**Hand-over note, quarry visit**

The customer feeds a jaw crusher through a grizzly. Oversize rock bridges the bars several times a shift, and men now clear it with bars. They want a pedestal rock breaker boom: a hydraulic arm with a hammer, which the operator rides on. We expect to sell 40 a year.

**What it must do**
- Strike plumb at grizzly level anywhere from 2.8 to 3.7 m from the pedestal's centre, all round the pedestal.
- In that band, rake lumps of up to 420 kg and take that weight at the tool's point.
- Swing a quarter turn within 12 s.
- Give at least 500 J a blow.
- Carry a 120 kg operator.

**What it must fit**
- Hollow steel pedestal, open from below. Its top is 1,223 mm above the grizzly, with 36 M20 threads on a 900 mm circle.
- The site's 30 kW power unit: 180 bar, up to 130 L/min. Pressure, return and drain hoses end in G3/4. The starter cabinet supplies 24 V DC.
- A handrail: apart from the arm, nothing may sweep beyond 1.65 m from the centre.
- The site crane lifts 3.3 t, and the whole machine goes up in one piece.

**Safety and surroundings**
- Everything goes dead when the operator leaves the seat or hits a stop.
- The arm must not drop if a hose bursts, and no jet of oil may reach the operator.
- Outdoors, with stone dust, rain, washing down and constant shaking.

**Money and our shop**
- The selling price is about 70,000 euros without the power unit.
- We are steel fabricators with a hydraulics bench. Forty a year won't pay for patterns or dies, and our lathe takes pieces up to 250 mm long.

---

**What the rock asks of the arm**

A plumb blow at both 2.8 and 3.7 m needs three joints in one plane: boom, dipper and hammer tilt. Slewing makes the fourth axis. Four loads matter: 420 kg at the tool's point, the same lump dragged sideways, a cylinder stalled on stuck rock, and an outside shock that forces oil back out of a cylinder. I let the holding valves open at 250 bar, so that pressure caps the shock and sizes pins, barrels and anchors.

**Turning all the way round**

A hinged post with slewing cylinders is cheap, but it turns only about half a circle. A ball slewing ring with inner teeth turns all round and keeps its gear out of the dust. A rotary union with a slip ring on the axis passes oil and 24 V.

Dragging 420 kg at a friction of 0.6 takes 2.5 kN, or 9.1 kN·m at 3.7 m. An 80 cm³ motor gives about 110 N·m at 100 bar. Through 139:1 at 86% that is 13 kN·m, which leaves about 4 for ring friction and starting. At 10°/s the motor turns at 232 rpm and takes 19 L/min.

The lift cylinder at 250 bar, on its longest lever, puts 317 kN × 0.60 m = 190 kN·m into the arm, or about 196 at the base with the arm stretched out. The most loaded anchor then sees 4 × 196 / (36 × 0.9) = 24 kN, against a preload of 170 kN.

**Arm lengths and cylinders**

The boom is 2,540 mm between pins and the dipper 1,336 mm. At grizzly level the hammer stands plumb from 2.54 to 4.15 m.

The lift cylinder pushes from below, so its full 127 mm bore does the lifting: 228 kN at 180 bar. Its weakest lever, with the boom at its lowest, is 363 mm and gives 83 kN·m. The arm stretched out with 420 kg needs about 65.

The hammer could tilt through a rocker linkage, as excavator buckets do. Plumb work at the brief's limits needs the hammer turned 53° to 91° from square to the dipper. A cylinder pinned straight to the bracket covers 22° to 103°, so the rocker and its pins go.

The tilt cylinder's stroke of 597 mm is also the fixed stop that keeps the tool off the slewing ring. With 65 mm more, the hammer would fold in to 9°. With the dipper fully in as well, the tool would then pass 750 mm from the boom's foot pin, and the ring reaches out to 833. As it is, the tool passes at 1,090 mm, however low the boom goes.

Lift and dipper cylinders share bore, rod diameter, cap, gland and piston. Fully out, the lift cylinder is 2,349 mm long. An 82 mm rod of that whole length would buckle at about 830 kN, against 317. The barrel's bore sees 139 MPa at 250 bar.

**Boxes without corner welds**

The boom is 240 × 220 mm with 9.5 mm walls. With the lift cylinder at its 210 bar relief and the arm stretched out with the boom level, the cylinder gives 142 kN·m about the boom's foot. The section at the lift lug then sees up to 142 × 3.49 / 5.44 = 91 kN·m. Over a section modulus of 540 cm³ that is 169 MPa. A shock at 250 bar on the cylinder's longest lever raises it to about 226 MPa, which S355 still carries once; fatigue at the lugs' weld toes isn't worked out yet.

Two plain plates of the same depth and strength weigh 116 kg/m against 63, and they resist twist poorly. The box saves about 120 kg on the boom alone, and the crane's limit makes that worth having. Four flat plates welded at the corners would put the seams in the most stressed fibres. Two pressed channels closed by flat side plates put them 50 mm from the middle, where that shock gives 103 MPa. Ordinary press-brake tools make the channels. Steel castings would need patterns.

Three diaphragms stand at the ends of the cylinder lugs, and a fourth at the lift cylinder's pin. A 25 mm bulkhead ties the fork plates at the elbow to the box.

**One pin size everywhere**

All nine pins are 75.85 mm, of hardened 42CrMo4, in twelve identical bronze bushes. A lug pin under 317 kN bends to about 180 MPa. At 180 bar the lift cylinder's bush carries 42 MPa on the 72 mm that bear. Dust seals close both ends of every joint, and grease comes through the pin. One size means one bush, one keeper and one set of shims to make and to stock. The boom's foot boss would be 344 mm long, too long for our lathe, so it is turned as two halves and welded.

**The hammer**

A bought hammer puts another maker's margin inside our price, so we build it. A front head, cylinder block and back head are drawn together by four M24 studs. They float in a welded box between polyurethane buffers and eight acetal pads. Oil lifts the piston against nitrogen, and a spool then turns the oil to drive it down.

I estimate 600 J at 740 blows a minute from 80 L/min. At 144 bar that takes 19 kW of the 30. A stalled tilt cylinder rakes with 130 kN × 0.46 / 1.66 = 36 kN. That bends the 82 mm tool to about 240 MPa at the mouth of its bush.

**Operator, controls and hoses**

The deck sits beside the turret, bolted to the turning table, so the operator always faces the work. Its farthest corner sweeps 1.46 m.

Electronic proportional control would need a controller and much more sealed wiring. Two hydraulic pilot joysticks steer the arm without them, and the price aim settles it. The stops, the seat switch and a safety relay lie in series with the pilot valve and the hammer's button. The pump's contactors hang on the same relay: with holding contacts of their own, they would keep the pump running behind an empty seat.

Each holding valve bolts to a pad on its barrel, and steel lines join it to both ends of the cylinder, so a burst hose can't drop the arm. High-pressure hoses near the seat run in burst sleeves, and a steel screen stands between seat and valve bank. Steel pipes follow the boom and the dipper. Hoses bridge the joints.

**How each family is made**

Plates are cut by laser, plasma or flame, and channels are bent. Bosses, sleeves, glands and pistons are turned, and rails and tubes are sawn. Whatever is longer than our lathe takes, such as the hammer's piston and tool, is turned outside. Barrels are honed after their last weld, because welding draws the bore. Base and table carry 4 mm of stock on the ring's seats, which is faced off after stress relief so the ring lies flat. Slewing ring, reducer, motor, union, valves, joysticks, seat and seals are bought.

**Putting it together and keeping it running**

The base takes the ring, then the turret, union, slew drive, valves and deck. Boom, dipper and hammer follow with their cylinders, and pipes and hoses come last. The reducer's pilot is 1 mm eccentric, so turning it from hole to hole sets the gear's backlash. The union's torque arm is reached through the hollow pedestal. The tool comes out after two plugs and its retaining pin.

**Check against the brief**

- Plumb blows from 2.8 to 3.7 m, all round: met, 2.54 to 4.15 m.
- 420 kg at the point: met over the whole travel, on estimated masses. Raking by slew: met in the band. With the arm stretched beyond it, a lump that heavy can stall the slew.
- Quarter turn in 12 s: met, 11 s: 9 s at full speed, and 2 s more for ramps of 2 s each. Even 3.3 t at 3.7 m needs only 4 of the 13 kN·m for them.
- 500 J: to be tested, estimate 600 J.
- 120 kg operator: met, about 60 MPa in the seat plate, and 40 in one bearer with him at the deck's outer edge, against a yield of 235.
- Sweep of 1.65 m: met, 1.46 m.
- 3.3 t: to be weighed, estimate 2.9 t. Lugs for lifting it in one piece aren't in the model yet and must be added.
- Pedestal, G3/4 ports and 24 V: met, with 36 holes for M20 on 900 mm, three G3/4 sockets and a control socket.
- Power unit: met. The hammer takes the most, 80 of 130 L/min and 19 of 30 kW.
- Everything dead: met for arm and hammer, at either stop and with an empty seat. The pump also needs two 24 V contactors in series in the site's starter, which we still have to ask about. Arm, hammer and pump all drop out with the safety relay; each return to the seat costs the motor a start.
- Burst hose: met by the holding valves. Oil jets, dust, rain and washing down: to be tested. Constant shaking: not shown; screws are set in thread locker, but the arm's welds need a fatigue sum before release.
- 70,000 euros: not costed. Common pins and cylinders, the missing rocker, pilot hydraulics and our own hammer serve it.

Two weak spots remain. With dipper and tilt both fully in, the tool clears the slewing ring and the base, but lowering the boom can still bring it against the pedestal's wall below them, and only the operator prevents that. This stays open: the arm needs valves, worked by its position, that block lowering the boom and drawing in dipper or tilt before the tool reaches that wall. The hammer is also the least proven part, so it goes on the test bench first.

design.py (build123d, millimetres) builds the pieces and their assembly, and ends with product, the parts list, where each made piece names the folder of its shop programs. Its other words: bodies: what moves as one, the first standing still; joins: how the copies of a body hold; joints: a tree, each at 0 in the pose drawn; holds_by: the pair that keeps a setting, or hand, or load; stops: copies that meet at the end of a range; loops: pins that close a linkage; couples: gears, screws, belts and cables; cables: drawn only; order: each copy with the way it comes from, and how far; show: about six seconds of the product at work; stands: false if it is held, hung or bolted down; mounted: what a wall, door or bench holds; part_of: the larger machine; carries: the load of its use; yearly: how many are made in a year; spec: the ratings, loads, sizes and flows of such a product; drives: what moves each axis; tools: tool points with their payload; unit: two parts of one bought reducer or screw. Part 1 of 5:

FILE: design.py
"""Pedestal rock breaker boom: slewing base, ride-on deck, boom, dipper and a box-housed hydraulic hammer."""
import math

from build123d import *


# Plate and bar are the shop's inch stock. Points of a link are (along, up) from its pivot; the third axis runs to the far side.
PLATE_3, PLATE_5, PLATE_6, PLATE_10, PLATE_13, PLATE_16 = 3.04, 4.76, 6.35, 9.53, 12.7, 15.88
PLATE_19, PLATE_25, PLATE_32, PLATE_38, PLATE_51, PLATE_102 = 19.05, 25.4, 31.75, 38.1, 50.8, 101.6
THIN_WALL = 3.175
WELD_GAP = 0.1  # all round a boss in its cut hole, which is dressed to fit

# ---- Skeleton
FOUNDATION = 1223  # the top of the crusher station's hollow steel pedestal, above the grizzly that the tool works on
FOOT, BOOM_L, BOOM_ANGLE = (160, 950), 2540, 17
WRIST, DIPPER_ANGLE = (1336, 32), -71
HAMMER_ANGLE = -2
LIFT_BASE, LIFT_LUG = (515, 465), (1945, -240)  # boom cylinder: on the turret, on the boom
CROWD_BASE, TAIL = (1238, 228), (-393, 227)  # dipper cylinder: on the boom, on the dipper
TILT_BASE, EAR = (4, 212), (408, 212)  # tilt cylinder: on the dipper, on the bracket

# ---- Pins and their bearings
PIN_D, PIN_BORE, PIN_OUT, PIN_CHAMFER = 75.85, 76.05, 22, 2
KEEPER_L, KEEPER_W, KEEPER_FLAT, KEEPER_PITCH, KEEPER_SLOT = 104, 42, 30, 72, 10
GREASE_CROSS_D = 6
BUSH_ID, BUSH_SEAT, BUSH_L, BUSH_GRIP, BUSH_GROOVE = 76.1, 90, 80, 0.1, (6, 2)  # the bore closes to 76 when it is pressed in
DUST_SEAL_L, SEAT_DEPTH = 8, 90
BOSS_D, BOSS_BORE, EYE_W = 133.35, 82.55, 100
SHIM_D, SHIM_ID, SHIM_T, SHIM_GAP = 122, 77, 1.9, 2  # shims are picked from 1 to 3 thick to suit the welded gap; one size is drawn
LUG_GAP = EYE_W / 2 + SHIM_GAP  # from the arm's middle plane to a cylinder lug
SLEEVE_D, RING_D = 95.25, 127

# ---- Base and slew
BASE_H, FOOT_FLANGE_D, RING_FLANGE_D, FLANGE_ID, DRUM_D = 210, 960, 970, 750, 800
RING_BOLTS, ANCHOR_PCD, INNER_PCD, OUTER_PCD = 36, 900, 922, 1078
SEAT_STOCK = 4  # is faced off the foot and both seats of the slewing ring after welding and stress relief, which leaves them flat within 0.15
FOOT_FLANGE_T, RING_FLANGE_T, TABLE_T = PLATE_32 - SEAT_STOCK, PLATE_38 - SEAT_STOCK, PLATE_38 - SEAT_STOCK
DRUM_H = BASE_H - FOOT_FLANGE_T - RING_FLANGE_T
DRUM_MID = FOOT_FLANGE_T + DRUM_H / 2
WASHER = (37, 21, 4)  # EN 14399-6, under each M20 head that bears on structural steel
HATCH, HATCH_COVER, HATCH_SCREWS = (90, 50), (140, 80), (116, 52)
SOCKET_D, SOCKET_L, SOCKET_ANGLES, CONNECTOR_D, CONNECTOR_ANGLE = 44.45, 45, (80, 100, 65), 30, 120  # supply, return and drain
UNION_BAR_W, UNION_BAR_L, UNION_BAR_Z, UNION_BAR_SCREWS, UNION_BAR_ANGLE = 110, 365, 70, 60, 225
UNION_STOP, FORK_W, FORK_L, FORK_PLAY = (60, 70), 64, 55, 0.5
SLEW_OD, RACE_D, BALL_D, RING_H, RING_STEP = 1122, 1000, 30, 110, 10
RING_RELIEF = 62  # the inner ring's holes are clear so far below their threads, which gives the screws a grip of five diameters
RING_BORE, RING_PILOT_PLAY = RACE_D + 3, 0.5  # the outer ring is centred on a pilot that is milled with the table's seat
RACE_GREASER_Z, RACE_GREASER_ANGLE, RACE_GREASEWAY_D = 70, -55, 6
RING_DOWEL, RING_DOWEL_ANGLES = (12, 70), (RACE_GREASER_ANGLE + 90, RACE_GREASER_ANGLE + 270)  # 30 degrees from the nearest greaser
MODULE, RING_TEETH, PINION_TEETH, BACKLASH, PINION_W = 6, 139, 25, 0.4, 85
SPLINE, PINION_PLATE_D, PINION_SCREWS = (8, 62, 68, 12), 90, 32  # ISO 14 spline 8 x 62 x 68
DRIVE_Y = MODULE * (RING_TEETH - PINION_TEETH) / 2
DRIVE_SEAT_D, DRIVE_PILOT, DRIVE_SEAT_H, DRIVE_PCD, DRIVE_SCREWS = 266.7, 190, 50, 230, 12
ECCENTRIC = 1  # of the reducer's pilot and flange: turned from hole to hole, it sets the backlash
REDUCER_FLANGE, REDUCER_H, BRAKE_H, MOTOR_H, REDUCER_RATIO = 25, 270, 90, 150, 25
UNION_D, UNION_STEM_D, UNION_H, UNION_FLANGE, UNION_PCD = 130, 100, 200, (200, 16), 168

# ---- Turret
TABLE_D, TABLE_Z = 1120, BASE_H + RING_H
TABLE_TOP = TABLE_Z + TABLE_T
CHEEK_OUT, CHEEK_FRONT, CHEEK_REAR, CHEEK_R, SHOULDER_Z = 225, 400, -350, 92, 675
CHEEK_IN = CHEEK_OUT - PLATE_51
WEB_FRONT, WEB_TOP, WEB_HOLE_D, WEB_HOLE_Z, WEB_CAP_W = 370, 715, 140, 625, 110
TURRET_LUG_R = 85
SHELF, SHELF_AT, BANK_SCREWS = (220, 320), (290, 190), (130, 290)
BANK, BANK_SECTIONS, SECTION_W = (150, 320, 110), 5, 46
PILOT_BLOCK, PILOT_BLOCK_Z, PILOT_SCREWS, PILOT_COIL = (76, 45, 60), 50, 60, (36, 55)  # on the bank's inlet cover

# ---- Deck, seat and console, in the base's axes
DECK_X, DECK_Y, RAIL = (230, 1245), (-500, 760), (50.8, 76.2, PLATE_5)
BEARER_Y, DECK_FOOT, DECK_BOLTS = 230, (200, 2 * 230 - 50.8), (120, 150)
DECK_TOP = TABLE_TOP + RAIL[1] + PLATE_6
RAIL_HOLE_D, RAIL_HOLE_Y = 25, -336
SEAT_X, SEAT_Y, STAND, STAND_H, STAND_TUBE, STAND_RAILS = 815, 100, (460, 335), 320, (38.1, THIN_WALL), (19.05, 245)
SEAT_SCREWS, SEAT_W = (330, 220), 490
SCREEN, SCREEN_AT, SCREEN_BEND_R, SCREEN_CORNER_R = (75, 560, 380), (-290, -160), 6, 60  # foot, length and height of the screen between the seat and the valve bank
SCREEN_BOLTS = [(57, 40 + 120 * k) for k in range(3)]
SEAT_SWITCH, SWITCH_FLANGE, SWITCH_SCREWS = (36, 46), 4.5, 60
CONSOLE_X, CONSOLE_W, CONSOLE_H, CONSOLE_TOP, CONSOLE_R = (395, 1130), 140, 85, 1155, 6
CONSOLE_Y = DECK_Y[0] + CONSOLE_W / 2
STICK_X, STICK_HOLE, STICK_SCREWS, BUTTON_X, BUTTON_HOLE = (612, 1005), 72, 76, (695, 755, 815), 22.3
POST_AT, POST_D, POST_WALL, POST_TOP, POST_CAP_H, ARM_L = (1195, -455), 69.85, PLATE_5, 1140, 42, 130
STAY_AT, STAY_D, STAY_WALL, COLLAR_Z = (500, -474), 31.75, THIN_WALL, (745, 960)
TIES_AT, TIE_SLOPES, TIE = [(712, -420, 866), (668, -420, 795)], (50, 58), (36, 33, 18)  # round the left stick's hoses
BOX_SIZE, BOX_Z, BOX_OFFSET = (50, 70, 80), 1070, 35
CLIP_X, CLIP_AT = (600, 930), (CONSOLE_Y + CONSOLE_W / 2 - 8, CONSOLE_TOP - CONSOLE_H - 30)  # the wires' clips on the console's inner edge

# ---- Box links: two pressed channels and two side plates, with four long welds on backing bars
BOX_DEPTH, BOX_T, BOX_R, BOX_FLANGE, BACKING = 220, PLATE_10, 22, 60, (25.4, 6.35)
END_STEP = 7  # an end plate stands back from the box's outline, which leaves a corner for its weld
BOOM_W, BOOM_SPAN, BULKHEAD_T = 240, (85, 2315), PLATE_25  # the box runs on between the fork plates as far as the dipper's swing allows
FOOT_PLATE_R, FOOT_PLATE_L, FORK_R, FORK_REAR = 100, 545, 100, (2240, 2180)
SCARF_AT, SCARF_SKEW, SCARF_SLOPE = 2310, 27, 7  # behind this line the fork plates taper toward the box
FORK_WEB_L, FORK_WEB_Z, FORK_WEB_ANGLE = 42, -62, 25
BOOM_LUG_R, BOOM_LUG_SPAN, TOP_LUG_R, TOP_LUG_SPAN = 86, (1770, 2300), 72, (965, 1335)
BOOM_DIAPHRAGMS = [u - BOX_T / 2 for u in (*TOP_LUG_SPAN, BOOM_LUG_SPAN[0], LIFT_LUG[0])]  # they lead the prying of the lugs' toes into the walls
DIPPER_W, DIPPER_SPAN, DIPPER_MID, DIPPER_DIAPHRAGMS = 190, (100, 1215), 45, (380, 800)
TAIL_R, TILT_LUG_R, ELBOW_R, HEAD_END, HEAD_BELLY, NOSE_R = 82, 85, 88, 385, (245, -102), 82
NOSE_LAP, NOSE_TONGUE, FISHTAIL = 320, 156, (110, 25)  # the nose plates lie against the walls inside the box, and end in a fishtail
NOSE_IN = DIPPER_W / 2 - BOX_T - PLATE_25
TAIL_WEB_AT, TAIL_WEB_H = (-180, 105), 170
PIPE_D, PIPE_WALL = 19.05, 2.5  # seamless hydraulic tube, 3/4 inch
PIPE_SPAN, PIPE_Z, PIPE_PITCH = (895, 1995), 146, 36
PIPE_BEND_R, CRANK_L, CRANK_ANGLE = 50, 130, 15  # the ends of two neighbours are cranked apart, so a spanner goes on each nut
CRANK_LEANS = (90, 30)  # of the lower and the upper pipe's cranks, from upright to the outside, clear of the dipper's cylinder
UNION_NUT, HOSE_END_L = (31.75, 17.5), 68  # flareless union SAE J514 size 12, for 3/4 inch tube: across flats, and the pipe's depth in it
CLAMPS_AT, CLAMP, CLAMP_COVER_T, TAB, TAB_IN = (930, 1960), (32, 68, 15), 5, (40, 72), 73
GUIDE_AT, GUIDE_D, GUIDE_W, GUIDE_H, GUIDE_R = 300, 12.7, 165, 62, 26
SIDE_PIPE_SPAN, SIDE_PIPE_Z, SIDE_CLAMP_AT, STOP_VALVE_AT, PAD, PAD_SCREWS = (345, 835), 25, 385, 855, (36, 76), 48

# ---- Hammer bracket, from the wrist
HAMMER_AXIS, FLANGE_Z, FLANGE = 220, -157, (464, 370)
FLANGE_BOLTS, FLANGE_BOLT_PITCH, FLANGE_ROWS = 6, 80, 324
EAR_R, EAR_FRONT, EAR_REAR, WRIST_R, BRACKET_FRONT, BRACKET_WEB = 66, 420, (160, 62), 72, (385, -15), (320, 200)
BRACKET_IN = LUG_GAP + PLATE_51
BRACKET_FLOOR = FLANGE_Z + PLATE_25

# ---- Cylinders
LARGE = dict(tube=152.4, rod=82, head=177.8, neck=13, screws=12)
SMALL = dict(tube=114.3, rod=63, head=139.7, neck=0, screws=8)
EYE_SHOULDER, EYE_FLAT, NECK_D, NECK_FILLET, EYE_SPIGOT = 60, 85, 82, 3.048, (20, 10)  # the spigot centres the butt weld and backs its root
ROOT_GAP, BEVEL_ANGLE, EYE_ROOT_D, CAP_ROOT_STEP = 5.5, 30, 26, 1.5  # the weld grooves lie wholly in eye and cap; a step at the root holds the gap
HONED = 0.03  # comes off the tube's wall after welding; the bore stays within H9
TUBE_WALL, CAP_L, CAP_SPIGOT, SLEEVE_L, SLEEVE_SOCKET = 12.7 - HONED, 47, 6, 75, 20  # the barrel ends inside the sleeve, beyond the piston's travel
GLAND_FLANGE, GLAND_SPIGOT, GLAND_RELIEF, PISTON_L, ROD_SOCKET, PISTON_RECESS, RECESS_D = 25, 60, 32, 60, 6, 31, 48
PISTON_SCREW, PISTON_SCREW_PITCH, PISTON_SCREW_L, ROD_THREAD_L = 30, 2, 70, 53  # ISO 21269; it keeps the piston tight on the rod beyond the holding valve's setting
ROD_SEAL, WIPER, PISTON_SEAL, O_RING = (52, 11, 6), (76, 7, 5), (30, 8), (44, 4.8, 2.8, 3.5)  # place, width, depth, cord
BACK_UP = 1.4  # the width of the ring on the air side of a gland's O-ring; their groove is that of ISO 3601-2
WIPER_MOUTH, WIPER_LIP = 3.5, 4  # the gap round the rod that the wiper's lip stands out through, and that lip's height
PORT_RELIEF, SEAL_RAMP = (21, 2), 5.5  # width and depth of the undercut that keeps the piston's seal off the head port, and the length of its 20 degree ramps
VALVE_RING, PORT_RING, WIDE_RING, ROD_END_RING = (16, 2.5, 21, 2), (22, 2.5, 27, 2), (28, 2.5, 33, 2), (36, 2.5, 42.4, 2)  # a face O-ring's bore and cord, and its seat's diameter and depth
SEAL_SQUEEZE = 0.15
G14, G12, G34 = (13.157, 1.337, 11.8), (20.955, 1.814, 19), (26.441, 1.814, 24.5)  # ISO 228 G1/4, G1/2 and G3/4: diameter, pitch, core
CAP_PORT_AT, PORT_AT, SPOT_D, SPOT_DEPTH = 18, 37, 34, 2.4  # the ports of cap and sleeve; the sleeve's has a spot face to ISO 1179-1
BONDED_ID, BONDED_WEB, BONDED_OD, BONDED_T, BONDED_LIP = 21.54, 24.07, 28.58, 2.49, 0.37  # bonded seal G1/2
BANJO_D, BANJO_H, BANJO_WAY, BANJO_TAIL, BANJO_BOLT_L, OIL_D = 32, 30, 18, 77, 48, 12
VALVE, VALVE_PORT = (32, 64, 90), 177  # the holding valve, and its place from the cap's port
VALVE_PAD, PAD_CROWN, VALVE_SCREWS = (60, 63.5), 28, (44, 46)
ELBOW, PORT_TUBE, TUBE_RISE, TUBE_SOCKET = (25.4, 32), (15.875, 2), 16, (16, 5)  # the welded line from the cap to the pad, and its axis over the barrel
FEED_NUT, FEED_STRAIGHT, FEED_WRAP = (UNION_NUT[0], 20, 32), 90, (70, 3)  # the nut: across flats, length, and reach from the valve; the wrap: step and chords

# ---- Hammer, from the middle of its flange: x forward, z up
HOUSING_L, HOUSING_W, HOUSING_D, HOUSING_BACK, WALL, HOUSING_R = 1244, 230, 244, 162, PLATE_13, 10
BULGE_Z, BULGE_ANGLE, BULGE_R, CLAW, FIN = -750, 30, 36, (34, 110), (52, 36, 545)
RIB_X, RIB_H, RIB_OUT, BAND_Z, BAND, BAND_X = (0, -160, 80), 420, (52, 22), -500, (195, 88), -42
WALL_BOLTS = [(-120, -160), (-120, -204)]  # they blank the threads for a hose guard
SOLE_HOLE, SERVICE_HOLE, PORT_WINDOW, GAS_WINDOW, GREASE_HOLE, GREASE_Y, GREASE_Z = 100, (50, 86), (80, 210), 44, (26, 42), 40, -1075
CELL_W, CELL_D, CELL_BACK, BUFFER_H, TOP_BUFFER_D, BUFFER_SQUEEZE = 166, 180, 130, 50, 110, 5
FRONT_L, BLOCK_L, BACK_L, STUD_X, STUD_Y, STUD_L, STUD_IN = 390, 405, 300, 66, 59, 775, 40
FRONT_Z = -HOUSING_L + PLATE_51 + BUFFER_H
BLOCK_Z, BACK_Z = FRONT_Z + FRONT_L, FRONT_Z + FRONT_L + BLOCK_L
CELL_DOWEL, CELL_DOWEL_Y, LIFTING_AT = (12, 40), 68, (-14, 55)  # two M16 for eye bolts DIN 580, over the cell's centre of gravity
DOWEL_SLOT = (14, 12.1)  # the block sits on one dowel by a hole and on the other by a slot, which takes up the error of their pitch
WEAR_PAD_D, WEAR_PAD_T, PEG_D, PEG_L, FRONT_PAD_Z, BACK_PAD_Z = 100, 19, 20, 10, 115, 225  # the pads are faced to suit the welded housing
RAKE_PAD_Z = 175  # the front head's fore and aft pads take the raking load, on whole plate well above the grease slot
PEG_GRIP, PAD_LEAD = 0.09, (5, 5)
TOOL_D, TOOL_L, TOOL_OUT, TOOL_TIP, TOOL_HEAD, TOOL_TRAVEL, TOOL_SLOT, TOOL_PLAY = 82, 648, 254, (72, 60), (70, 60), 30, 34, 0.3
THRUST_ANGLE, THRUST_FILLET = 30, 3.048  # the tool's shoulder and its seat are cones, which lead a new tool in
TOOL_BUSH_D, TOOL_BUSH_L, TOOL_BUSH_GRIP, FRONT_BORE = 104, 110, 0.08, 90
THRUST_BUSH_Z, THRUST_NECK_TOP, THRUST_GREASE_Z, BREATHER_Z, BUSH_CHANNEL, END_PLAY = 195, 97, 225, 350, (12, 3), 0.2
DOWEL_D, DOWEL_L, DOWEL_X, DOWEL_Z, RETAINER_D, RETAINER_AT, RETAINER_PLUG = 20, 150, -56, 24, 25, (44, 174), (27, 2, 16)
RETAINER_L = CELL_W - 2 * (RETAINER_PLUG[2] + END_PLAY)
STEM_D, LAND_D, TOP_D, GALLERY_D, CARRIER_D, GAS_D, LEAD_IN = 75, 84, 72, 92, 100, 88, 2
RAM_L, RAM_LANDS, RAM_TRAVEL, RAM_PLAY, RAM_FILLET = 493, (187, 242, 297, 338), 94, 0.06, 1
OIL_GROOVE, OIL_GROOVES_AT = (2.5, 0.5), (203, 213, 223, 306, 316, 326)  # width and depth; they carry oil round the lands and centre them
DASHPOT_Z, DASHPOT_MOUTH, LOWER_GALLERY, UPPER_GALLERY, CARRIER_L, GAS_DEPTH = 92, 84.4, (118, 140), (307, 337), 88, 240
STEM_WIPER, STEM_SEALS, LEAK_GROOVE, LEAK_D = 2, (20, 38), (56, 68), 10
CARRIER_LEAK, CARRIER_SEALS, CARRIER_RINGS = (19, 6, 2.5), (28, 46), (52, 76)  # the leak groove's middle, width and depth
VALVE_X, GALLERY_Y, FEED_Y, OILWAY_D, SPOOL_D, SPOOL_Z, SPOOL_TRAVEL, SPOOL_GALLERY = -100, 32, -28, 20.5, 25, 200, 30, (30, 21)
SPOOL_STEPS, SPOOL_WAIST, SPOOL_COLLAR, SPOOL_PLAY, PLUNGER_D, PLUNGER_L, REAM_STOCK = (83, 123, 163, 175), 14, 22, 0.04, 14, 60, 0.5
BALANCE_GROOVE, BALANCE_GROOVES_AT = (1.1, 0.6), (10, 22, 34, 46, 58, 70, 133, 143, 153)
FEED_Z, PILOT_Z, DRAIN_Z, TANK_Z, TOP_Z, PRESSURE_Z, VENT_Z = 129, 176, 200, 288, 318, 348, 391
INLET_Z, OUTLET_Z, GAS_VALVE_Z = 100, 165, 150

# Hexagon across flats and head height, or for M24 the nut's height
HEX = {8: (13, 5.3), 10: (16, 6.4), 12: (18, 7.5), 16: (24, 10), 20: (30, 12.5), 24: (36, 21.5)}
PITCH = {6: 1, 8: 1.25, 10: 1.5, 12: 1.75, 16: 2, 20: 2.5, 24: 3}
CLEAR = {6: 6.6, 8: 9, 10: 11, 12: 13.5, 16: 17.5, 20: 22, 24: 25, 30: 31}
ON = (Align.CENTER, Align.CENTER, Align.MIN)
UNDER = (Align.CENTER, Align.CENTER, Align.MAX)
UP, DOWN = (0, 0, 1), (0, 0, -1)


# ======== Sketches and holes

def polar(r, angle):
    return r * math.cos(math.radians(angle)), r * math.sin(math.radians(angle))


def circle_of(pcd, count, start=0):
    return [polar(pcd / 2, start + 360 * k / count) for k in range(count)]


def corners(length, width):
    return [(sx * length / 2, sy * width / 2) for sx, sy in ((-1, -1), (1, -1), (1, 1), (-1, 1))]


def outline(*stops):
    """A plate's outline, anticlockwise through corners (x, y) and round circles (x, y, r); a negative r is a hollow."""
    stops = [(Vector(*s[:2]), s[2] if len(s) > 2 else 0) for s in stops]
    runs = []
    for (a, ra), (b, rb) in zip(stops, stops[1:] + stops[:1]):
        heading = math.atan2((b - a).Y, (b - a).X) + math.asin((ra - rb) / (b - a).length)
        right = Vector(math.sin(heading), -math.cos(heading))
        runs.append((a + right * ra, b + right * rb, heading))
    edges = []
    for (centre, r), before, after in zip(stops, runs[-1:] + runs, runs):
        if r:
            turn = (after[2] - before[2]) % math.tau - math.tau * (r < 0)
            half = before[2] + turn / 2
            edges.append(Edge.make_three_point_arc(before[1], centre + Vector(math.sin(half), -math.cos(half)) * r, after[0]))
        edges.append(Edge.make_line(after[0], after[1]))
    return Face(Wire(edges))


def oblong(length, width, r):
    return outline(*[(x, y, r) for x, y in corners(length - 2 * r, width - 2 * r)])


def half_section(outer, inner=()):
    """Half of a turned piece, from its outside and its bore as (diameter, z), each with z rising."""
    inner = list(inner) or [(0, outer[0][1]), (0, outer[-1][1])]
    return Face(Wire.make_polygon([(d / 2, 0, z) for d, z in [*outer, *inner[::-1]]]))


def groove(d, z, width, depth):
    """The four corners of a groove in a diameter; a negative depth goes into the outside."""
    return [(d, z), (d + 2 * depth, z), (d + 2 * depth, z + width), (d, z + width)]


def chamfered(d, z0, z1, c, between=()):
    """A diameter with both ends broken; a negative c opens a bore."""
    return [(d - 2 * c, z0), (d, z0 + abs(c)), *between, (d, z1 - abs(c)), (d - 2 * c, z1)]


def hole(at, along, d, depth, **more):
    return dict(at=tuple(at), along=tuple(along), d=d, depth=depth, **more)


def tapped(at, along, m, depth, pitch=None, core=None, drilled=None):
    step = pitch or PITCH[m]
    return hole(at, along, core or round(m - step, 1), drilled or depth + 3 * step, tap=m, tap_depth=depth, **({"pitch": pitch} if pitch else {}))


def clear_through(points, t, m):
    return [hole((x, y, t), DOWN, CLEAR[m], t + 2) for x, y in points]


def tapped_through(points, t, m):
    return [tapped((x, y, t), DOWN, m, t + 2 * PITCH[m]) for x, y in points]


def drill(table):
    """Cuts a table of holes, with their threads and drill points, into the piece being built."""
    tools = []
    for h in table:
        d, depth = h["d"], h["depth"]
        wide, reach = h.get("tap") or h.get("ream"), h.get("tap_depth", depth - 0.1)
        mouth = [(wide, 0), (wide, reach), (d, reach)] if wide else [(d, 0)]
        if "countersink" in h:
            mouth[:1] = [(h["countersink"], 0), (mouth[0][0], (h["countersink"] - mouth[0][0]) / 2)]
        shape = half_section([*mouth, (d, depth)], [(0, 0), (0, depth + 0.3 * d)])
        tools.append(Plane(h["at"], z_dir=h["along"]) * Solid.revolve(shape, 360, Axis.Z))
    add(tools, mode=Mode.SUBTRACT)


def cut_round(points, d):
    with Locations(*points):
        Cylinder(d / 2, 4 * PLATE_51, mode=Mode.SUBTRACT)


def stub(at, along, d, length):
    """A hose tail on a bought unit."""
    with Locations(Plane(at, z_dir=along)):
        Cylinder(d / 2, length, align=ON)


def union_nut(at, along, flats, length, pipe_d, depth):
    """A cutting-ring union on a bought unit: at is its mouth, and the pipe leaves along x or against it."""
    with BuildSketch(Plane(at, x_dir=(0, 1, 0), z_dir=along), mode=Mode.PRIVATE) as hexagon:
        RegularPolygon(flats / 2, 6, major_radius=False)
    extrude(hexagon.sketch, amount=-length)
    with Locations(Plane(at, z_dir=along)):
        Cylinder(pipe_d / 2, depth, align=UNDER, mode=Mode.SUBTRACT)


def bent_pipe(d, wall, points):
    with BuildPart() as tube:
        with BuildLine() as path:
            FilletPolyline(*points, radius=PIPE_BEND_R)
        with BuildSketch(Plane(points[0], z_dir=Vector(points[1]) - Vector(points[0]))):
            Circle(d / 2)
            Circle(d / 2 - wall, mode=Mode.SUBTRACT)
        sweep(path=path.line)
    return tube.part


def tube_section(w, h, wall):
    return Face(oblong(w, h, 2 * wall).outer_wire(), [oblong(w - 2 * wall, h - 2 * wall, wall).outer_wire()])


# ======== Frames

BASE = Pos(0, 0, FOUNDATION)
ARM = Location(Plane((0, 0, FOUNDATION), x_dir=(0, -1, 0), z_dir=(-1, 0, 0)))
BOOM = ARM * Pos(*FOOT) * Rot(0, 0, BOOM_ANGLE)
DIPPER = BOOM * Pos(BOOM_L, 0) * Rot(0, 0, DIPPER_ANGLE - BOOM_ANGLE)
BRACKET = DIPPER * Pos(*WRIST) * Rot(0, 0, HAMMER_ANGLE - DIPPER_ANGLE)
HAMMER = BRACKET * Pos(HAMMER_AXIS, FLANGE_Z) * Rot(-90, 0, 0)
DRIVE = BASE * Pos(0, DRIVE_Y, TABLE_Z + DRIVE_SEAT_H)
FLIP = Rot(180, 0, 0)
ACROSS = Location(Plane.YZ)  # a section that stands across a link


def spot(frame, *point):
    return [round(v, 3) for v in (frame * Pos(*point)).position]


def way(frame, *direction):
    return [round(v, 6) for v in ((frame * Pos(*direction)).position - frame.position).normalized()]


def pair(frame, inner, t):
    """The near and the far place of a plate whose inner face lies so far from the middle plane."""
    return [frame * Pos(0, 0, -inner - t), frame * Pos(0, 0, inner)]


def cylinder(name, size, head, base, end, pivot, port_turn):
    """A cylinder between two pins: its frame (z along the rod, x to its valve) and its lengths."""
    a, b = Vector(spot(*base)), Vector(spot(*end))
    along = (b - a).normalized()
    floor, sleeve_z, port_z = EYE_FLAT + size["neck"] + CAP_L, head[0] - GLAND_FLANGE - SLEEVE_L, EYE_FLAT + size["neck"] + CAP_PORT_AT
    return dict(name=name, size=size, head=head[0], closed=head[1], length=(b - a).length, floor=floor, sleeve_z=sleeve_z, pivot=Vector(spot(*pivot)), port_turn=port_turn,
                frame=Location(Plane(a, x_dir=Vector(-1, 0, 0).cross(along), z_dir=along)),
                stroke=head[0] - GLAND_FLANGE - GLAND_SPIGOT - PISTON_L - floor - CAP_SPIGOT,
                rod=head[1] - EYE_FLAT - floor - CAP_SPIGOT - PISTON_L + ROD_SOCKET, barrel=sleeve_z + SLEEVE_SOCKET - floor,
                pipe_z=port_z + VALVE_PORT + VALVE[2] / 2 + FEED_NUT[2] - UNION_NUT[1], pipe_end=sleeve_z + PORT_AT - BANJO_TAIL + UNION_NUT[1])


# From the base pin to the gland's face, and from pin to pin when closed
LIFT = cylinder("lift", LARGE, (1200, 1445), (ARM, *LIFT_BASE), (BOOM, *LIFT_LUG), (BOOM, 0, 0), -150)
CROWD = cylinder("crowd", LARGE, (950, 1045), (BOOM, *CROWD_BASE), (DIPPER, *TAIL), (DIPPER, 0, 0), 0)
TILT = cylinder("tilt", SMALL, (880, 1045), (DIPPER, *TILT_BASE), (BRACKET, *EAR), (BRACKET, 0, 0), 0)  # its stroke ends before the tool can reach the slewing ring
CYLINDERS = [LIFT, CROWD, TILT]


def pin(kind, body, frame, at, grip, boss, turn, near=False):
    """A pin: half the width over its lugs and of the boss between them, and the way its keeper lies. z of its frame points to the keeper."""
    return dict(kind=kind, body=body, at=at, grip=grip, boss=boss, turn=turn, near=near, frame=frame * Pos(*at) * Rot(0, 0, turn) * (FLIP if near else Pos()))


LUG_OUT, HEAD_OUT = LUG_GAP + PLATE_32, DIPPER_W / 2 + PLATE_19
PINS = dict(
    foot=pin("Foot pin", "turret", ARM, FOOT, CHEEK_OUT, CHEEK_IN - SHIM_GAP, -90),
    elbow=pin("Elbow pin", "boom", BOOM, (BOOM_L, 0), BOOM_W / 2 + PLATE_32, BOOM_W / 2 - SHIM_GAP, 180),
    wrist=pin("Wrist pin", "hammer", BRACKET, (0, 0), BRACKET_IN + PLATE_32, BRACKET_IN - SHIM_GAP, -15, True),
    lift_base=pin("Lug pin", "turret", ARM, LIFT_BASE, LUG_OUT, EYE_W / 2, 200),
    lift_rod=pin("Lug pin", "boom", BOOM, LIFT_LUG, LUG_OUT, EYE_W / 2, 70),
    crowd_base=pin("Lug pin", "boom", BOOM, CROWD_BASE, LUG_OUT, EYE_W / 2, 182),
    crowd_rod=pin("Head pin", "dipper", DIPPER, TAIL, HEAD_OUT, EYE_W / 2, -5, True),
    tilt_base=pin("Head pin", "dipper", DIPPER, TILT_BASE, HEAD_OUT, EYE_W / 2, 205, True),
    tilt_rod=pin("Ear pin", "hammer", BRACKET, EAR, BRACKET_IN, EYE_W / 2, -118, True),
)
KEEPER_SCREWS = [(KEEPER_FLAT + KEEPER_W / 2, s * KEEPER_PITCH / 2) for s in (-1, 1)]


def keeper_holes(name, t):
    """The two tapped holes beside a pin, in a lug of that thickness."""
    p = PINS[name]
    points = [tuple((Pos(*p["at"]) * Rot(0, 0, p["turn"]) * Pos(*s)).position)[:2] for s in KEEPER_SCREWS]
    if t < PLATE_32:
        return tapped_through(points, t, 12)
    return [tapped((x, y, 0 if p["near"] else t), UP if p["near"] else DOWN, 12, 19) for x, y in points]


# ======== Base

ANCHOR_POINTS = circle_of(ANCHOR_PCD, RING_BOLTS, 180 / RING_BOLTS)  # the ring's long screws go in between the anchors
FOOT_FLANGE_HOLES = clear_through(ANCHOR_POINTS, FOOT_FLANGE_T, 20)
INNER_POINTS = circle_of(INNER_PCD, RING_BOLTS)
RING_FLANGE_HOLES = clear_through(INNER_POINTS, RING_FLANGE_T, 20)
UNION_BAR_HOLES = clear_through([(s * UNION_BAR_SCREWS / 2, 0) for s in (-1, 1)], PLATE_13, 12)
HATCH_ANGLES = [(math.degrees(s / (DRUM_D / 2)), DRUM_H / 2 + z) for s, z in corners(*HATCH_SCREWS)]
DRUM_HOLES = [tapped((*polar(DRUM_D / 2, a), z), (*polar(-1, a), 0), 8, PLATE_16 + 3) for a, z in HATCH_ANGLES]
DRUM_PORTS = [(a, SOCKET_D + 2 * WELD_GAP) for a in SOCKET_ANGLES] + [(CONNECTOR_ANGLE, CONNECTOR_D + 1)]
COVER_HOLES = [hole((*polar(DRUM_D / 2 + PLATE_3, a), z - DRUM_H / 2), (*polar(-1, a), 0), CLEAR[8], PLATE_3 + 2) for a, z in HATCH_ANGLES]


def make_foot_flange():
    with BuildPart() as flange:
        Cylinder(FOOT_FLANGE_D / 2, FOOT_FLANGE_T, align=ON)
        cut_round([(0, 0)], FLANGE_ID)
        drill(FOOT_FLANGE_HOLES)
    return flange.part


def make_ring_flange():
    with BuildPart() as flange:
        Cylinder(RING_FLANGE_D / 2, RING_FLANGE_T, align=ON)
        cut_round([(0, 0)], FLANGE_ID)
        drill(RING_FLANGE_HOLES)
    return flange.part


def make_drum():
    with BuildPart() as drum:
        Cylinder(DRUM_D / 2, DRUM_H, align=ON)
        Cylinder(DRUM_D / 2 - PLATE_16, DRUM_H, align=ON, mode=Mode.SUBTRACT)
        loft([Plane((x, 0, DRUM_H / 2), x_dir=(0, 1, 0), z_dir=(1, 0, 0)) * oblong(HATCH[0] * x / (DRUM_D / 2 - PLATE_16 / 2), HATCH[1], 12) for x in (DRUM_D / 2 - 2 * PLATE_16, DRUM_D / 2 + 2)], mode=Mode.SUBTRACT)
        drill([hole((*polar(DRUM_D / 2, a), DRUM_H / 2), (*polar(-1, a), 0), d, 2 * PLATE_16) for a, d in DRUM_PORTS])
        drill(DRUM_HOLES)
    return drum.part


def make_hatch_cover():
    span = math.degrees(HATCH_COVER[0] / (DRUM_D / 2))
    with BuildPart() as cover:
        with BuildSketch(Plane.XZ.rotated((0, 0, -span / 2))):
            with Locations(((DRUM_D + PLATE_3) / 2, 0)):
                Rectangle(PLATE_3, HATCH_COVER[1])
        revolve(axis=Axis.Z, revolution_arc=span)
        drill(COVER_HOLES)
    return cover.part


def make_union_bar():
    """The torque arm of the union's stem. Its fork only keeps the stem from turning, so that floats with its housing."""
    with BuildPart() as bar:
        extrude(outline((0, 0, UNION_BAR_W / 2), (UNION_BAR_L, -FORK_W / 2), (UNION_BAR_L, FORK_W / 2)), amount=PLATE_13, dir=UP)
        extrude(Pos(UNION_BAR_L, 0) * oblong(2 * FORK_L, PLATE_19 + FORK_PLAY, 5), amount=PLATE_13, dir=UP, mode=Mode.SUBTRACT)
        drill(UNION_BAR_HOLES)
    return bar.part


def make_union_stop():
    with BuildPart() as stop:
        Box(*UNION_STOP, PLATE_19, align=(Align.MAX, Align.CENTER, Align.MIN))
    return stop.part


SOCKET_PROFILE = chamfered(SOCKET_D, 0, SOCKET_L, 1), []
SOCKET_HOLES = [tapped((0, 0, SOCKET_L), DOWN, G34[0], SOCKET_L + 4, *G34[1:])]


def make_supply_socket():
    with BuildPart() as socket:
        revolve(half_section(*SOCKET_PROFILE), Axis.Z)
        drill(SOCKET_HOLES)
    return socket.part


def make_connector():
    with BuildPart() as connector:
        Cylinder(CONNECTOR_D / 2, PLATE_16 + 12, align=UNDER)
        Cylinder(CONNECTOR_D / 2 + 4, 24, align=ON)
        with Locations((0, 0, 8)):
            Cylinder(CONNECTOR_D / 2 - 2, 16, align=ON, mode=Mode.SUBTRACT)
            with PolarLocations(7, 6):
                Cylinder(1, 10, align=ON)
    return connector.part


def gear(teeth, inner_r, outer_r, thickness, root=0):
    """An involute wheel between two radii, with a tooth on +y that is so thick on the pitch circle; root is the hob's tip radius."""
    pitch_r, angle = MODULE * teeth / 2, math.radians(20)
    base_r = pitch_r * math.cos(angle)
    involute = lambda a: math.tan(a) - a
    flare = lambda r: root * (1 - math.sqrt(1 - max(1 - (r - inner_r) / (0.6 * MODULE), 0) ** 2))
    half = lambda r: math.degrees(thickness / 2 / pitch_r + involute(angle) - involute(math.acos(min(base_r / r, 1))) + flare(r) / r)
    radii = [inner_r + (outer_r - inner_r) * (k / 10) ** 2 for k in range(11)]
    edges = []
    for k in range(teeth):
        mid, step = 90 + 360 * k / teeth, 360 / teeth
        rising, falling = [polar(r, mid - half(r)) for r in radii], [polar(r, mid + half(r)) for r in radii[::-1]]
        edges += [Edge.make_spline([Vector(p) for p in rising]), Edge.make_three_point_arc(rising[-1], polar(outer_r, mid), falling[0]), Edge.make_spline([Vector(p) for p in falling]),
                  Edge.make_three_point_arc(falling[-1], polar(inner_r, mid + step / 2), polar(inner_r, mid + step - half(inner_r)))]
    return Face(Wire(edges))


TOOTH = MODULE * math.pi / 2


def make_inner_ring():
    h, pitch_r = RING_H - RING_STEP, MODULE * RING_TEETH / 2
    with BuildPart() as ring:
        Cylinder(RACE_D / 2 - 1.5, h, align=ON)
        with Locations((0, 0, RING_H / 2)):
            Torus(RACE_D / 2, BALL_D / 2)  # the row of balls
        extrude(gear(RING_TEETH, pitch_r - 0.9 * MODULE, pitch_r + 1.25 * MODULE, TOOTH), amount=h, dir=UP, mode=Mode.SUBTRACT)
        with Locations(*INNER_POINTS):
            Cylinder(CLEAR[20] / 2, RING_RELIEF, align=ON, mode=Mode.SUBTRACT)
        drill(tapped_through(INNER_POINTS, h, 20))
    return ring.part


RING_DOWEL_POINTS = [polar(OUTER_PCD / 2, a) for a in RING_DOWEL_ANGLES]
RACE_GREASERS = [tapped((x, y, RACE_GREASER_Z), (-x / SLEW_OD * 2, -y / SLEW_OD * 2, 0), G14[0], 10, *G14[1:]) for x, y in circle_of(SLEW_OD, 3, RACE_GREASER_ANGLE)]


def make_outer_ring():
    with BuildPart() as ring:
        revolve(half_section(chamfered(SLEW_OD, RING_STEP, RING_H, 2), [(RING_BORE, RING_STEP), (RING_BORE, RING_H - 1), (RING_BORE + 2, RING_H)]), Axis.Z)
        with Locations((0, 0, RING_H / 2)):
            Torus(RACE_D / 2, BALL_D / 2 + 0.1, mode=Mode.SUBTRACT)
        with PolarLocations(OUTER_PCD / 2, RING_BOLTS):
            Hole(CLEAR[20] / 2)
        drill([hole((x, y, RING_H), DOWN, RING_DOWEL[0], RING_DOWEL[1] - TABLE_T + 3) for x, y in RING_DOWEL_POINTS] + RACE_GREASERS)
        drill([hole(h["at"], h["along"], RACE_GREASEWAY_D, (SLEW_OD - RACE_D) / 2) for h in RACE_GREASERS])
    return ring.part


# ======== Slew drive and rotary union

PINION_Z = -DRIVE_SEAT_H - RING_STEP - PINION_W  # in the drive's frame
PINION_TIP = MODULE * (PINION_TEETH + 2)
PINION_PROFILE = chamfered(PINION_TIP, 0, PINION_W, 1), chamfered(SPLINE[1], 0, PINION_W, -1)
PINION_SCREW_POINTS = [(s * PINION_SCREWS / 2, 0) for s in (-1, 1)]
PINION_PLATE_HOLES = clear_through(PINION_SCREW_POINTS, PLATE_10, 12)
DRIVE_SEAT_PROFILE = chamfered(DRIVE_SEAT_D, 0, DRIVE_SEAT_H, 1), chamfered(DRIVE_PILOT, 0, DRIVE_SEAT_H, -1)
DRIVE_SCREW_POINTS = circle_of(DRIVE_PCD, DRIVE_SCREWS, 15)
MOTOR_SCREW_POINTS = circle_of(166, 4, 45)
MOTOR_DRAIN_Z, UNION_DRAIN_Z = BRAKE_H + 40, 155
ROTOR = [(30, 0), (30, 30), (115, 30), (115, 70), (30, 70), (30, BRAKE_H + 60), (70, BRAKE_H + 60), (70, BRAKE_H + 120)]  # shaft, brake discs and orbit star
DRIVE_SEAT_HOLES = [tapped((x, y, DRIVE_SEAT_H), DOWN, 16, 30) for x, y in DRIVE_SCREW_POINTS]


def spline_points(play=0.0):
    count, minor, major, width = SPLINE
    side, points = width / 2 - play, []
    for k in range(count):
        for d, s in ((minor - 1, -1), (major, -1), (major, 1), (minor - 1, 1)):
            r = d / 2 - play
            points.append(polar(r, 360 * k / count + s * math.degrees(math.asin(side / r))))
    return points


def make_pinion():
    with BuildPart() as pinion:
        extrude(gear(PINION_TEETH, PINION_TIP / 2 - 2.25 * MODULE, PINION_TIP / 2 + 1, TOOTH - BACKLASH, 0.38 * MODULE), amount=PINION_W, dir=UP)
        revolve(half_section(*PINION_PROFILE), Axis.Z, mode=Mode.INTERSECT)
        extrude(outline(*spline_points()), amount=PINION_W, dir=UP, mode=Mode.SUBTRACT)
    return pinion.part


def make_pinion_plate():
    with BuildPart() as plate:
        Cylinder(PINION_PLATE_D / 2, PLATE_10, align=ON)
        drill(PINION_PLATE_HOLES)
    return plate.part


def make_drive_seat():
    with BuildPart() as seat:
        revolve(half_section(*DRIVE_SEAT_PROFILE), Axis.Z)
        drill(DRIVE_SEAT_HOLES)
    return seat.part


def make_reducer_case():
    pilot, f = DRIVE_PILOT - 0.08, REDUCER_FLANGE
    with BuildPart() as case:
        revolve(half_section([(170, f), (170, 80), (196, 100), (196, REDUCER_H - 3), (190, REDUCER_H)]), Axis.Z)
        with Locations((ECCENTRIC, 0)):
            add(Solid.revolve(half_section([(pilot - 4, 4 - DRIVE_SEAT_H), (pilot, 6 - DRIVE_SEAT_H), (pilot, 0), (262, 0), (262, f)]), 360, Axis.Z))
        revolve(half_section([(90.1, -DRIVE_SEAT_H), (90.1, 110), (170, 110), (170, REDUCER_H - 30), (44.1, REDUCER_H - 30), (44.1, REDUCER_H)]), Axis.Z, mode=Mode.SUBTRACT)
        drill(clear_through([(x + ECCENTRIC, y) for x, y in DRIVE_SCREW_POINTS], f, 16) + [tapped((x, y, REDUCER_H), DOWN, 12, 20) for x, y in MOTOR_SCREW_POINTS])
    return case.part


def make_reducer_output():
    with BuildPart() as output:
        revolve(half_section([(90, PINION_Z + PINION_W), (90, 110.1), (160, 110.1), (160, 180)]), Axis.Z)  # shaft and planet carrier
        extrude(Plane.XY.offset(PINION_Z + 0.5) * outline(*spline_points(0.04)), amount=PINION_W, dir=UP)
        drill([tapped((x, y, PINION_Z + 0.5), UP, 12, 26) for x, y in PINION_SCREW_POINTS])
    return output.part


def make_reducer_input():
    with BuildPart() as sun:
        revolve(half_section([(150, 180.5), (150, REDUCER_H - 30.1), (44, REDUCER_H - 30.1), (44, REDUCER_H - 2)]), Axis.Z)
        extrude(Plane.XY.offset(REDUCER_H - 40) * outline(*circle_of(29.1, 6)), amount=40, dir=UP, mode=Mode.SUBTRACT)
    return sun.part


def make_motor_case():
    with BuildPart() as case:
        revolve(half_section([(190, 0), (190, 16), (140, 16), (140, BRAKE_H), (96, BRAKE_H), (96, BRAKE_H + MOTOR_H)]), Axis.Z)  # flange, brake and motor
        stub((65, 0, BRAKE_H / 2), (1, 0, 0), 16, 40)
        stub((-44, 0, MOTOR_DRAIN_Z), (-1, 0, 0), 18, 30)  # case drain
        with Locations((60, 0, BRAKE_H + 80)):
            Box(50, 90, 80)  # cross-port relief block
        for y in (-24, 24):
            stub((66, y, BRAKE_H + 120), UP, 24, 25)
        revolve(half_section([(d + 0.1, z) for d, z in ROTOR]), Axis.Z, mode=Mode.SUBTRACT)
        drill(clear_through(MOTOR_SCREW_POINTS, 16, 12))
    return case.part


def make_motor_shaft():
    with BuildPart() as shaft:
        revolve(half_section(ROTOR), Axis.Z)
        extrude(outline(*circle_of(29, 6)), amount=38, dir=DOWN)
    return shaft.part


UNION_SCREW_POINTS = circle_of(UNION_PCD, 4, 45)
STEM_FOOT = UNION_BAR_Z + PLATE_13 - TABLE_TOP


def make_union_housing():
    d, t = UNION_FLANGE
    with BuildPart() as housing:
        revolve(half_section([(UNION_D - 6, -PLATE_32), (UNION_D - 6, 0), (d, 0), (d, t), (UNION_D, t), (UNION_D, UNION_H), (90, UNION_H), (90, UNION_H + 60)],
                             [(UNION_STEM_D + 0.1, -PLATE_32), (UNION_STEM_D + 0.1, UNION_H - 30), (112, UNION_H - 30), (112, UNION_H - 15), (0, UNION_H - 15), (0, UNION_H + 60)]), Axis.Z)
        for x in (-28, 28):
            stub((x, 50, 120), (0, 1, 0), 32, 35)
        for s in (-1, 1):
            stub((60 * s, 0, UNION_DRAIN_Z), (s, 0, 0), 20, 25)
        drill(clear_through(UNION_SCREW_POINTS, t, 12))
    return housing.part


def make_union_stem():
    with BuildPart() as stem:
        revolve(half_section([(UNION_STEM_D, STEM_FOOT), (UNION_STEM_D, UNION_H - 29.9), (111, UNION_H - 29.9), (111, UNION_H - 15.1)]), Axis.Z)
        drill([tapped((s * UNION_BAR_SCREWS / 2, 0, STEM_FOOT), UP, 12, 22) for s in (-1, 1)])
    return stem.part


# ======== Turret

DECK_FOOT_X = DECK_X[0] + RAIL[0] + DECK_FOOT[0] / 2
DECK_BOLT_POINTS = [(x * DECK_BOLTS[0] / 2, y * DECK_BOLTS[1]) for x in (-1, 1) for y in (-1, 0, 1)]
TEETH_GREASER = tapped((*polar(MODULE * RING_TEETH / 2, 135), TABLE_T), DOWN, G14[0], 10, *G14[1:], drilled=TABLE_T + SEAT_STOCK + 2)  # over the ring's teeth
TABLE_HOLES = (tapped_through(circle_of(OUTER_PCD, RING_BOLTS), TABLE_T, 20) + [tapped((x, y, TABLE_T), DOWN, 12, 24) for x, y in UNION_SCREW_POINTS]
               + [tapped((DECK_FOOT_X + x, y, TABLE_T), DOWN, 16, TABLE_T + SEAT_STOCK + 2 * PITCH[16]) for x, y in DECK_BOLT_POINTS] + [TEETH_GREASER]
               + [hole((x, y, TABLE_T), DOWN, RING_DOWEL[0], TABLE_T + 2) for x, y in RING_DOWEL_POINTS])
CHEEK_TOOLING = clear_through([(x, TABLE_TOP + RAIL[1] / 2) for x in (CHEEK_REAR + 60, 0, CHEEK_FRONT - 150)], PLATE_51, 6)  # they hold the cheek for boring
SHELF_HOLES = tapped_through(corners(*BANK_SCREWS), PLATE_13, 10)


def make_table():
    with BuildPart() as table:
        Cylinder(TABLE_D / 2, TABLE_T, align=ON)
        Cylinder((RING_BORE - RING_PILOT_PLAY) / 2, SEAT_STOCK, align=UNDER)
        cut_round([(0, 0)], UNION_D - 2)
        cut_round([(ECCENTRIC, DRIVE_Y)], DRIVE_SEAT_D + 2 * WELD_GAP)
        drill(TABLE_HOLES)
    return table.part


def make_cheek():
    with BuildPart() as cheek:
        extrude(outline((CHEEK_REAR, TABLE_TOP), (CHEEK_FRONT, TABLE_TOP), (CHEEK_FRONT - 60, SHOULDER_Z - 10, 60), (*FOOT, CHEEK_R),
                        (-20, SHOULDER_Z + 40, -40), (CHEEK_REAR, SHOULDER_Z)), amount=PLATE_51, dir=UP)
        lug_bore("foot", PLATE_51)
        drill(CHEEK_TOOLING)
    return cheek.part


def make_turret_web():
    with BuildPart() as web:
        Box(2 * CHEEK_IN, WEB_TOP - TABLE_TOP, PLATE_25, align=(Align.CENTER, Align.MIN, Align.MIN))
        cut_round([(0, WEB_HOLE_Z - TABLE_TOP)], WEB_HOLE_D)
    return web.part


def make_web_cap():
    with BuildPart() as cap:
        Box(2 * CHEEK_IN, WEB_CAP_W, PLATE_19, align=ON)
    return cap.part


def lug_bore(name, t):
    """The bored and chamfered seat of a pin, and its keeper's holes."""
    revolve(Pos(*PINS[name]["at"]) * half_section(chamfered(PIN_BORE, 0, t, -1)), Axis((*PINS[name]["at"], 0), UP), mode=Mode.SUBTRACT)
    drill(keeper_holes(name, t))


def make_turret_lug():
    with BuildPart() as lug:
        extrude(outline((WEB_FRONT, TABLE_TOP), (LIFT_BASE[0] + 25, TABLE_TOP), (*LIFT_BASE, TURRET_LUG_R), (WEB_FRONT, LIFT_BASE[1] + TURRET_LUG_R)), amount=PLATE_32, dir=UP)
        lug_bore("lift_base", PLATE_32)
    return lug.part


def make_valve_shelf():
    with BuildPart() as shelf:
        extrude(oblong(*SHELF, 10), amount=PLATE_13, dir=UP)
        drill(SHELF_HOLES)
    return shelf.part


SECTION_Y = [(k - (BANK_SECTIONS - 1) / 2) * SECTION_W for k in range(BANK_SECTIONS)]
BANK_COVER = BANK[1] / 2 - 4
PILOT_POINTS = [(s * PILOT_SCREWS / 2, 0) for s in (-1, 1)]
PILOT_PORTS = corners(18, 26)

def make_valve_bank():
    w, length, h = BANK
    with BuildPart() as bank:
        Box(w, length, 14, align=ON)
        Box(w - 50, 2 * BANK_COVER, h - 10, align=ON)  # inlet and end covers
        with Locations(*[(0, y) for y in SECTION_Y]):
            Box(w - 20, SECTION_W - 2, h, align=ON)
        for y in SECTION_Y:
            stub((-w / 2 - 30, y, h / 2), (1, 0, 0), 36, w + 60)  # spool caps
            for x in (-32, 32):
                stub((x, y, h), UP, 26, 28)
        for x in (-24, 24):
            stub((x, length / 2 - 10, h / 2), (0, 1, 0), 32, 30)
        drill(clear_through(corners(*BANK_SCREWS), 14, 10) + [tapped((x, -BANK_COVER, PILOT_BLOCK_Z), (0, 1, 0), 6, 12) for x, _ in PILOT_POINTS])
    return bank.part


def make_pilot_valve():
    """Its face lies on the bank's inlet cover, and takes the pilot oil there; z points away from it."""
    w, t, h = PILOT_BLOCK
    with BuildPart() as valve:
        extrude(oblong(w, h, 4), amount=t, dir=UP)
        stub((w / 2, 0, t / 2), (1, 0, 0), *PILOT_COIL)
        stub((-w / 2, 0, t / 2), (-1, 0, 0), 17, 15)  # drain
        for x, y in PILOT_PORTS:
            stub((x, y, t), UP, 17, 15)
        drill(clear_through(PILOT_POINTS, t, 6))
    return valve.part


# ======== Deck

DECK_W, DECK_L = DECK_X[1] - DECK_X[0], DECK_Y[1] - DECK_Y[0]
DECK_MID = (sum(DECK_X) / 2, sum(DECK_Y) / 2)
DECK_FOOT_HOLES = clear_through(DECK_BOLT_POINTS, PLATE_13, 16)
SIDE_RAIL_HOLES = [hole((-RAIL[0] / 2, 0, RAIL_HOLE_Y - DECK_Y[0] - RAIL[0]), (1, 0, 0), RAIL_HOLE_D, RAIL[2] + 2)]
SWITCH_POINTS = [(s * SWITCH_SCREWS / 2, 0) for s in (-1, 1)]
SEAT_PLATE_HOLES = tapped_through(SWITCH_POINTS, PLATE_6, 6) + tapped_through([(SCREEN_AT[0] + x, SCREEN_AT[1] + y) for x, y in SCREEN_BOLTS], PLATE_6, 8)
CONSOLE_L = CONSOLE_X[1] - CONSOLE_X[0]
CONSOLE_CUTS = ([((x - CONSOLE_X[0], 0), STICK_HOLE) for x in STICK_X] + [((x - CONSOLE_X[0], 0), BUTTON_HOLE) for x in BUTTON_X]
                + [((x - CONSOLE_X[0] + dx, dy), CLEAR[6]) for x in STICK_X for dx, dy in corners(STICK_SCREWS, STICK_SCREWS)])
POST_CAP_PROFILE = [(POST_D - 2 * POST_WALL - 2, -10), (POST_D - 2 * POST_WALL - 0.5, -9), (POST_D - 2 * POST_WALL - 0.5, 0), (62, 0), (62, POST_CAP_H - 3), (56, POST_CAP_H), (24, POST_CAP_H), (24, POST_CAP_H + 53), (20, POST_CAP_H + 55)], []


def rail(w, h, wall, length, holes=()):
    with BuildPart() as tube:
        extrude(tube_section(w, h, wall), amount=length, dir=UP)
        if holes:
            drill(holes)
    return tube.part


def pipe(d, wall, length):
    with BuildPart() as tube:
        Cylinder(d / 2, length, align=ON)
        Cylinder(d / 2 - wall, length, align=ON, mode=Mode.SUBTRACT)
    return tube.part


RAILS = {"End rail": (*RAIL, DECK_W), "Side rail": (*RAIL, DECK_L - 2 * RAIL[0]), "Bearer": (*RAIL, DECK_W - 2 * RAIL[0]),
         "Stand leg": (STAND_TUBE[0], *STAND_TUBE, STAND_H), "Stand cross rail": (STAND_TUBE[0], *STAND_TUBE, STAND[0] - STAND_TUBE[0]),
         "Stand side rail": (STAND_TUBE[0], *STAND_TUBE, STAND[1] - STAND_TUBE[0])}
PIPES = {"Console post": (POST_D, POST_WALL, POST_TOP - DECK_TOP), "Console stay": (STAY_D, STAY_WALL, CONSOLE_TOP - PLATE_3 - DECK_TOP),
         "Dipper pipe": (PIPE_D, PIPE_WALL, SIDE_PIPE_SPAN[1] - SIDE_PIPE_SPAN[0]),
         "Port tube": (*PORT_TUBE, VALVE_PORT - (VALVE_PAD[0] + ELBOW[0]) / 2 + 2 * TUBE_SOCKET[1]),
         "Lift barrel": (LARGE["tube"], TUBE_WALL, LIFT["barrel"]), "Crowd barrel": (LARGE["tube"], TUBE_WALL, CROWD["barrel"]), "Tilt barrel": (SMALL["tube"], TUBE_WALL, TILT["barrel"])}


def make_end_rail():
    return rail(*RAILS["End rail"])


def make_side_rail():
    return rail(*RAILS["Side rail"], SIDE_RAIL_HOLES)


def make_bearer():
    return rail(*RAILS["Bearer"])


def make_stand_leg():
    return rail(*RAILS["Stand leg"])


def make_stand_cross_rail():
    return rail(*RAILS["Stand cross rail"])


def make_stand_side_rail():
    return rail(*RAILS["Stand side rail"])


def make_console_arm():
    with BuildPart() as arm:
        extrude(Pos(-ARM_L / 2, CONSOLE_Y - POST_AT[1]) * oblong(ARM_L, CONSOLE_W + 8, 5), amount=PLATE_19, dir=UP)
        cut_round([(0, 0)], POST_D + WELD_GAP)
    return arm.part


def make_console_post():
    return pipe(*PIPES["Console post"])


def make_console_stay():
    return pipe(*PIPES["Console stay"])


def make_rail_cap():
    with BuildPart() as cap:
        extrude(oblong(RAIL[0], RAIL[1], 2 * RAIL[2]), amount=PLATE_3, dir=UP)
    return cap.part


def make_deck_foot():
    with BuildPart() as foot:
        Box(*DECK_FOOT, PLATE_13, align=ON)
        drill(DECK_FOOT_HOLES)
    return foot.part


def make_deck_plate():
    with BuildPart() as plate:
        extrude(oblong(DECK_W - 2 * RAIL[2], DECK_L - 2 * RAIL[2], 10), amount=PLATE_6, dir=UP)
        cut_round([(DECK_FOOT_X - DECK_MID[0] + x, y - DECK_MID[1]) for x, y in DECK_BOLT_POINTS], 40)  # for the socket spanner
    return plate.part


def make_seat_plate():
    with BuildPart() as plate:
        extrude(oblong(STAND[0] + STAND_TUBE[0] + 12, STAND[1] + STAND_TUBE[0] + 12, 12), amount=PLATE_6, dir=UP)
        cut_round(corners(*SEAT_SCREWS), CLEAR[10])
        cut_round([(0, 0)], SEAT_SWITCH[0] + 2)
        drill(SEAT_PLATE_HOLES)
    return plate.part


def make_hose_screen():
    """It keeps a jet of oil from the valve bank off the operator. Its foot lies on z = 0, and its wall rises at x = 0."""
    (foot, length, height), t, r = SCREEN, PLATE_5, SCREEN_BEND_R
    with BuildPart() as screen:
        extrude(Plane.XZ * outline((0, height), (r + t, r + t, r + t), (foot, 0), (foot, t), (r + t, r + t, -r), (t, height)), amount=length, dir=(0, 1, 0))
        fillet(screen.edges().filter_by(Axis.X).group_by(Axis.Z)[-1], SCREEN_CORNER_R)
        cut_round(SCREEN_BOLTS, CLEAR[8])
    return screen.part


def channel_section(width, flange, t, r):
    """A pressed channel: its back lies on y = 0 and its flanges rise."""
    w, c = width / 2, width / 2 - r - t
    return outline((-w, flange), (-c, r + t, r + t), (c, r + t, r + t), (w, flange), (w - t, flange), (c, r + t, -r), (-c, r + t, -r), (t - w, flange))


def make_console():
    with BuildPart() as console:
        extrude(Plane.YZ * channel_section(CONSOLE_W, CONSOLE_H, PLATE_3, CONSOLE_R), amount=CONSOLE_L, dir=(1, 0, 0))
        for at, d in CONSOLE_CUTS:
            cut_round([at], d)
    return console.part


def make_console_end():
    r, c = CONSOLE_R + PLATE_3, CONSOLE_W / 2 - CONSOLE_R - PLATE_3
    with BuildPart() as end:
        extrude(outline((-CONSOLE_W / 2, CONSOLE_H), (-c, r, r), (c, r, r), (CONSOLE_W / 2, CONSOLE_H)), amount=PLATE_3, dir=UP)
    return end.part


def make_post_cap():
    with BuildPart() as cap:
        revolve(half_section(*POST_CAP_PROFILE), Axis.Z)
    return cap.part


BOX_PLATE, BOX_SCREWS = (BOX_SIZE[1], BOX_SIZE[2] + 44), [(0, s * (BOX_SIZE[2] / 2 + 10)) for s in (-1, 1)]
BOX_PLATE_HOLES = tapped_through(BOX_SCREWS, PLATE_6, 6)


def make_box_plate():
    with BuildPart() as plate:
        extrude(oblong(*BOX_PLATE, 6), amount=PLATE_6, dir=UP)
        drill(BOX_PLATE_HOLES)
    return plate.part


def make_terminal_box():
    with BuildPart() as box:
        extrude(oblong(BOX_SIZE[1], BOX_SIZE[2], 6), amount=BOX_SIZE[0], dir=UP)
        Box(18, BOX_PLATE[1], 4, align=ON)
        drill(clear_through(BOX_SCREWS, 4, 6))
    return box.part


def make_hose_collar():
    with BuildPart() as collar:
        revolve(half_section(chamfered(52, 0, 26, 6), [(STAY_D, 0), (STAY_D, 26)]), Axis.Z)
    return collar.part


def make_cable_clip():
    """Its tie's loop lies about x; its jaws go onto the console's edge."""
    edge = (CONSOLE_Y + CONSOLE_W / 2 - PLATE_3 / 2 - CLIP_AT[0], CONSOLE_TOP - CONSOLE_H - CLIP_AT[1])
    with BuildPart() as clip:
        with BuildSketch(Plane.YZ):
            Circle(19)
            with Locations(edge):
                Rectangle(8, 30)
                Rectangle(PLATE_3, 15, align=(Align.CENTER, Align.MIN), mode=Mode.SUBTRACT)
            Circle(17, mode=Mode.SUBTRACT)
        extrude(amount=4, both=True)
    return clip.part
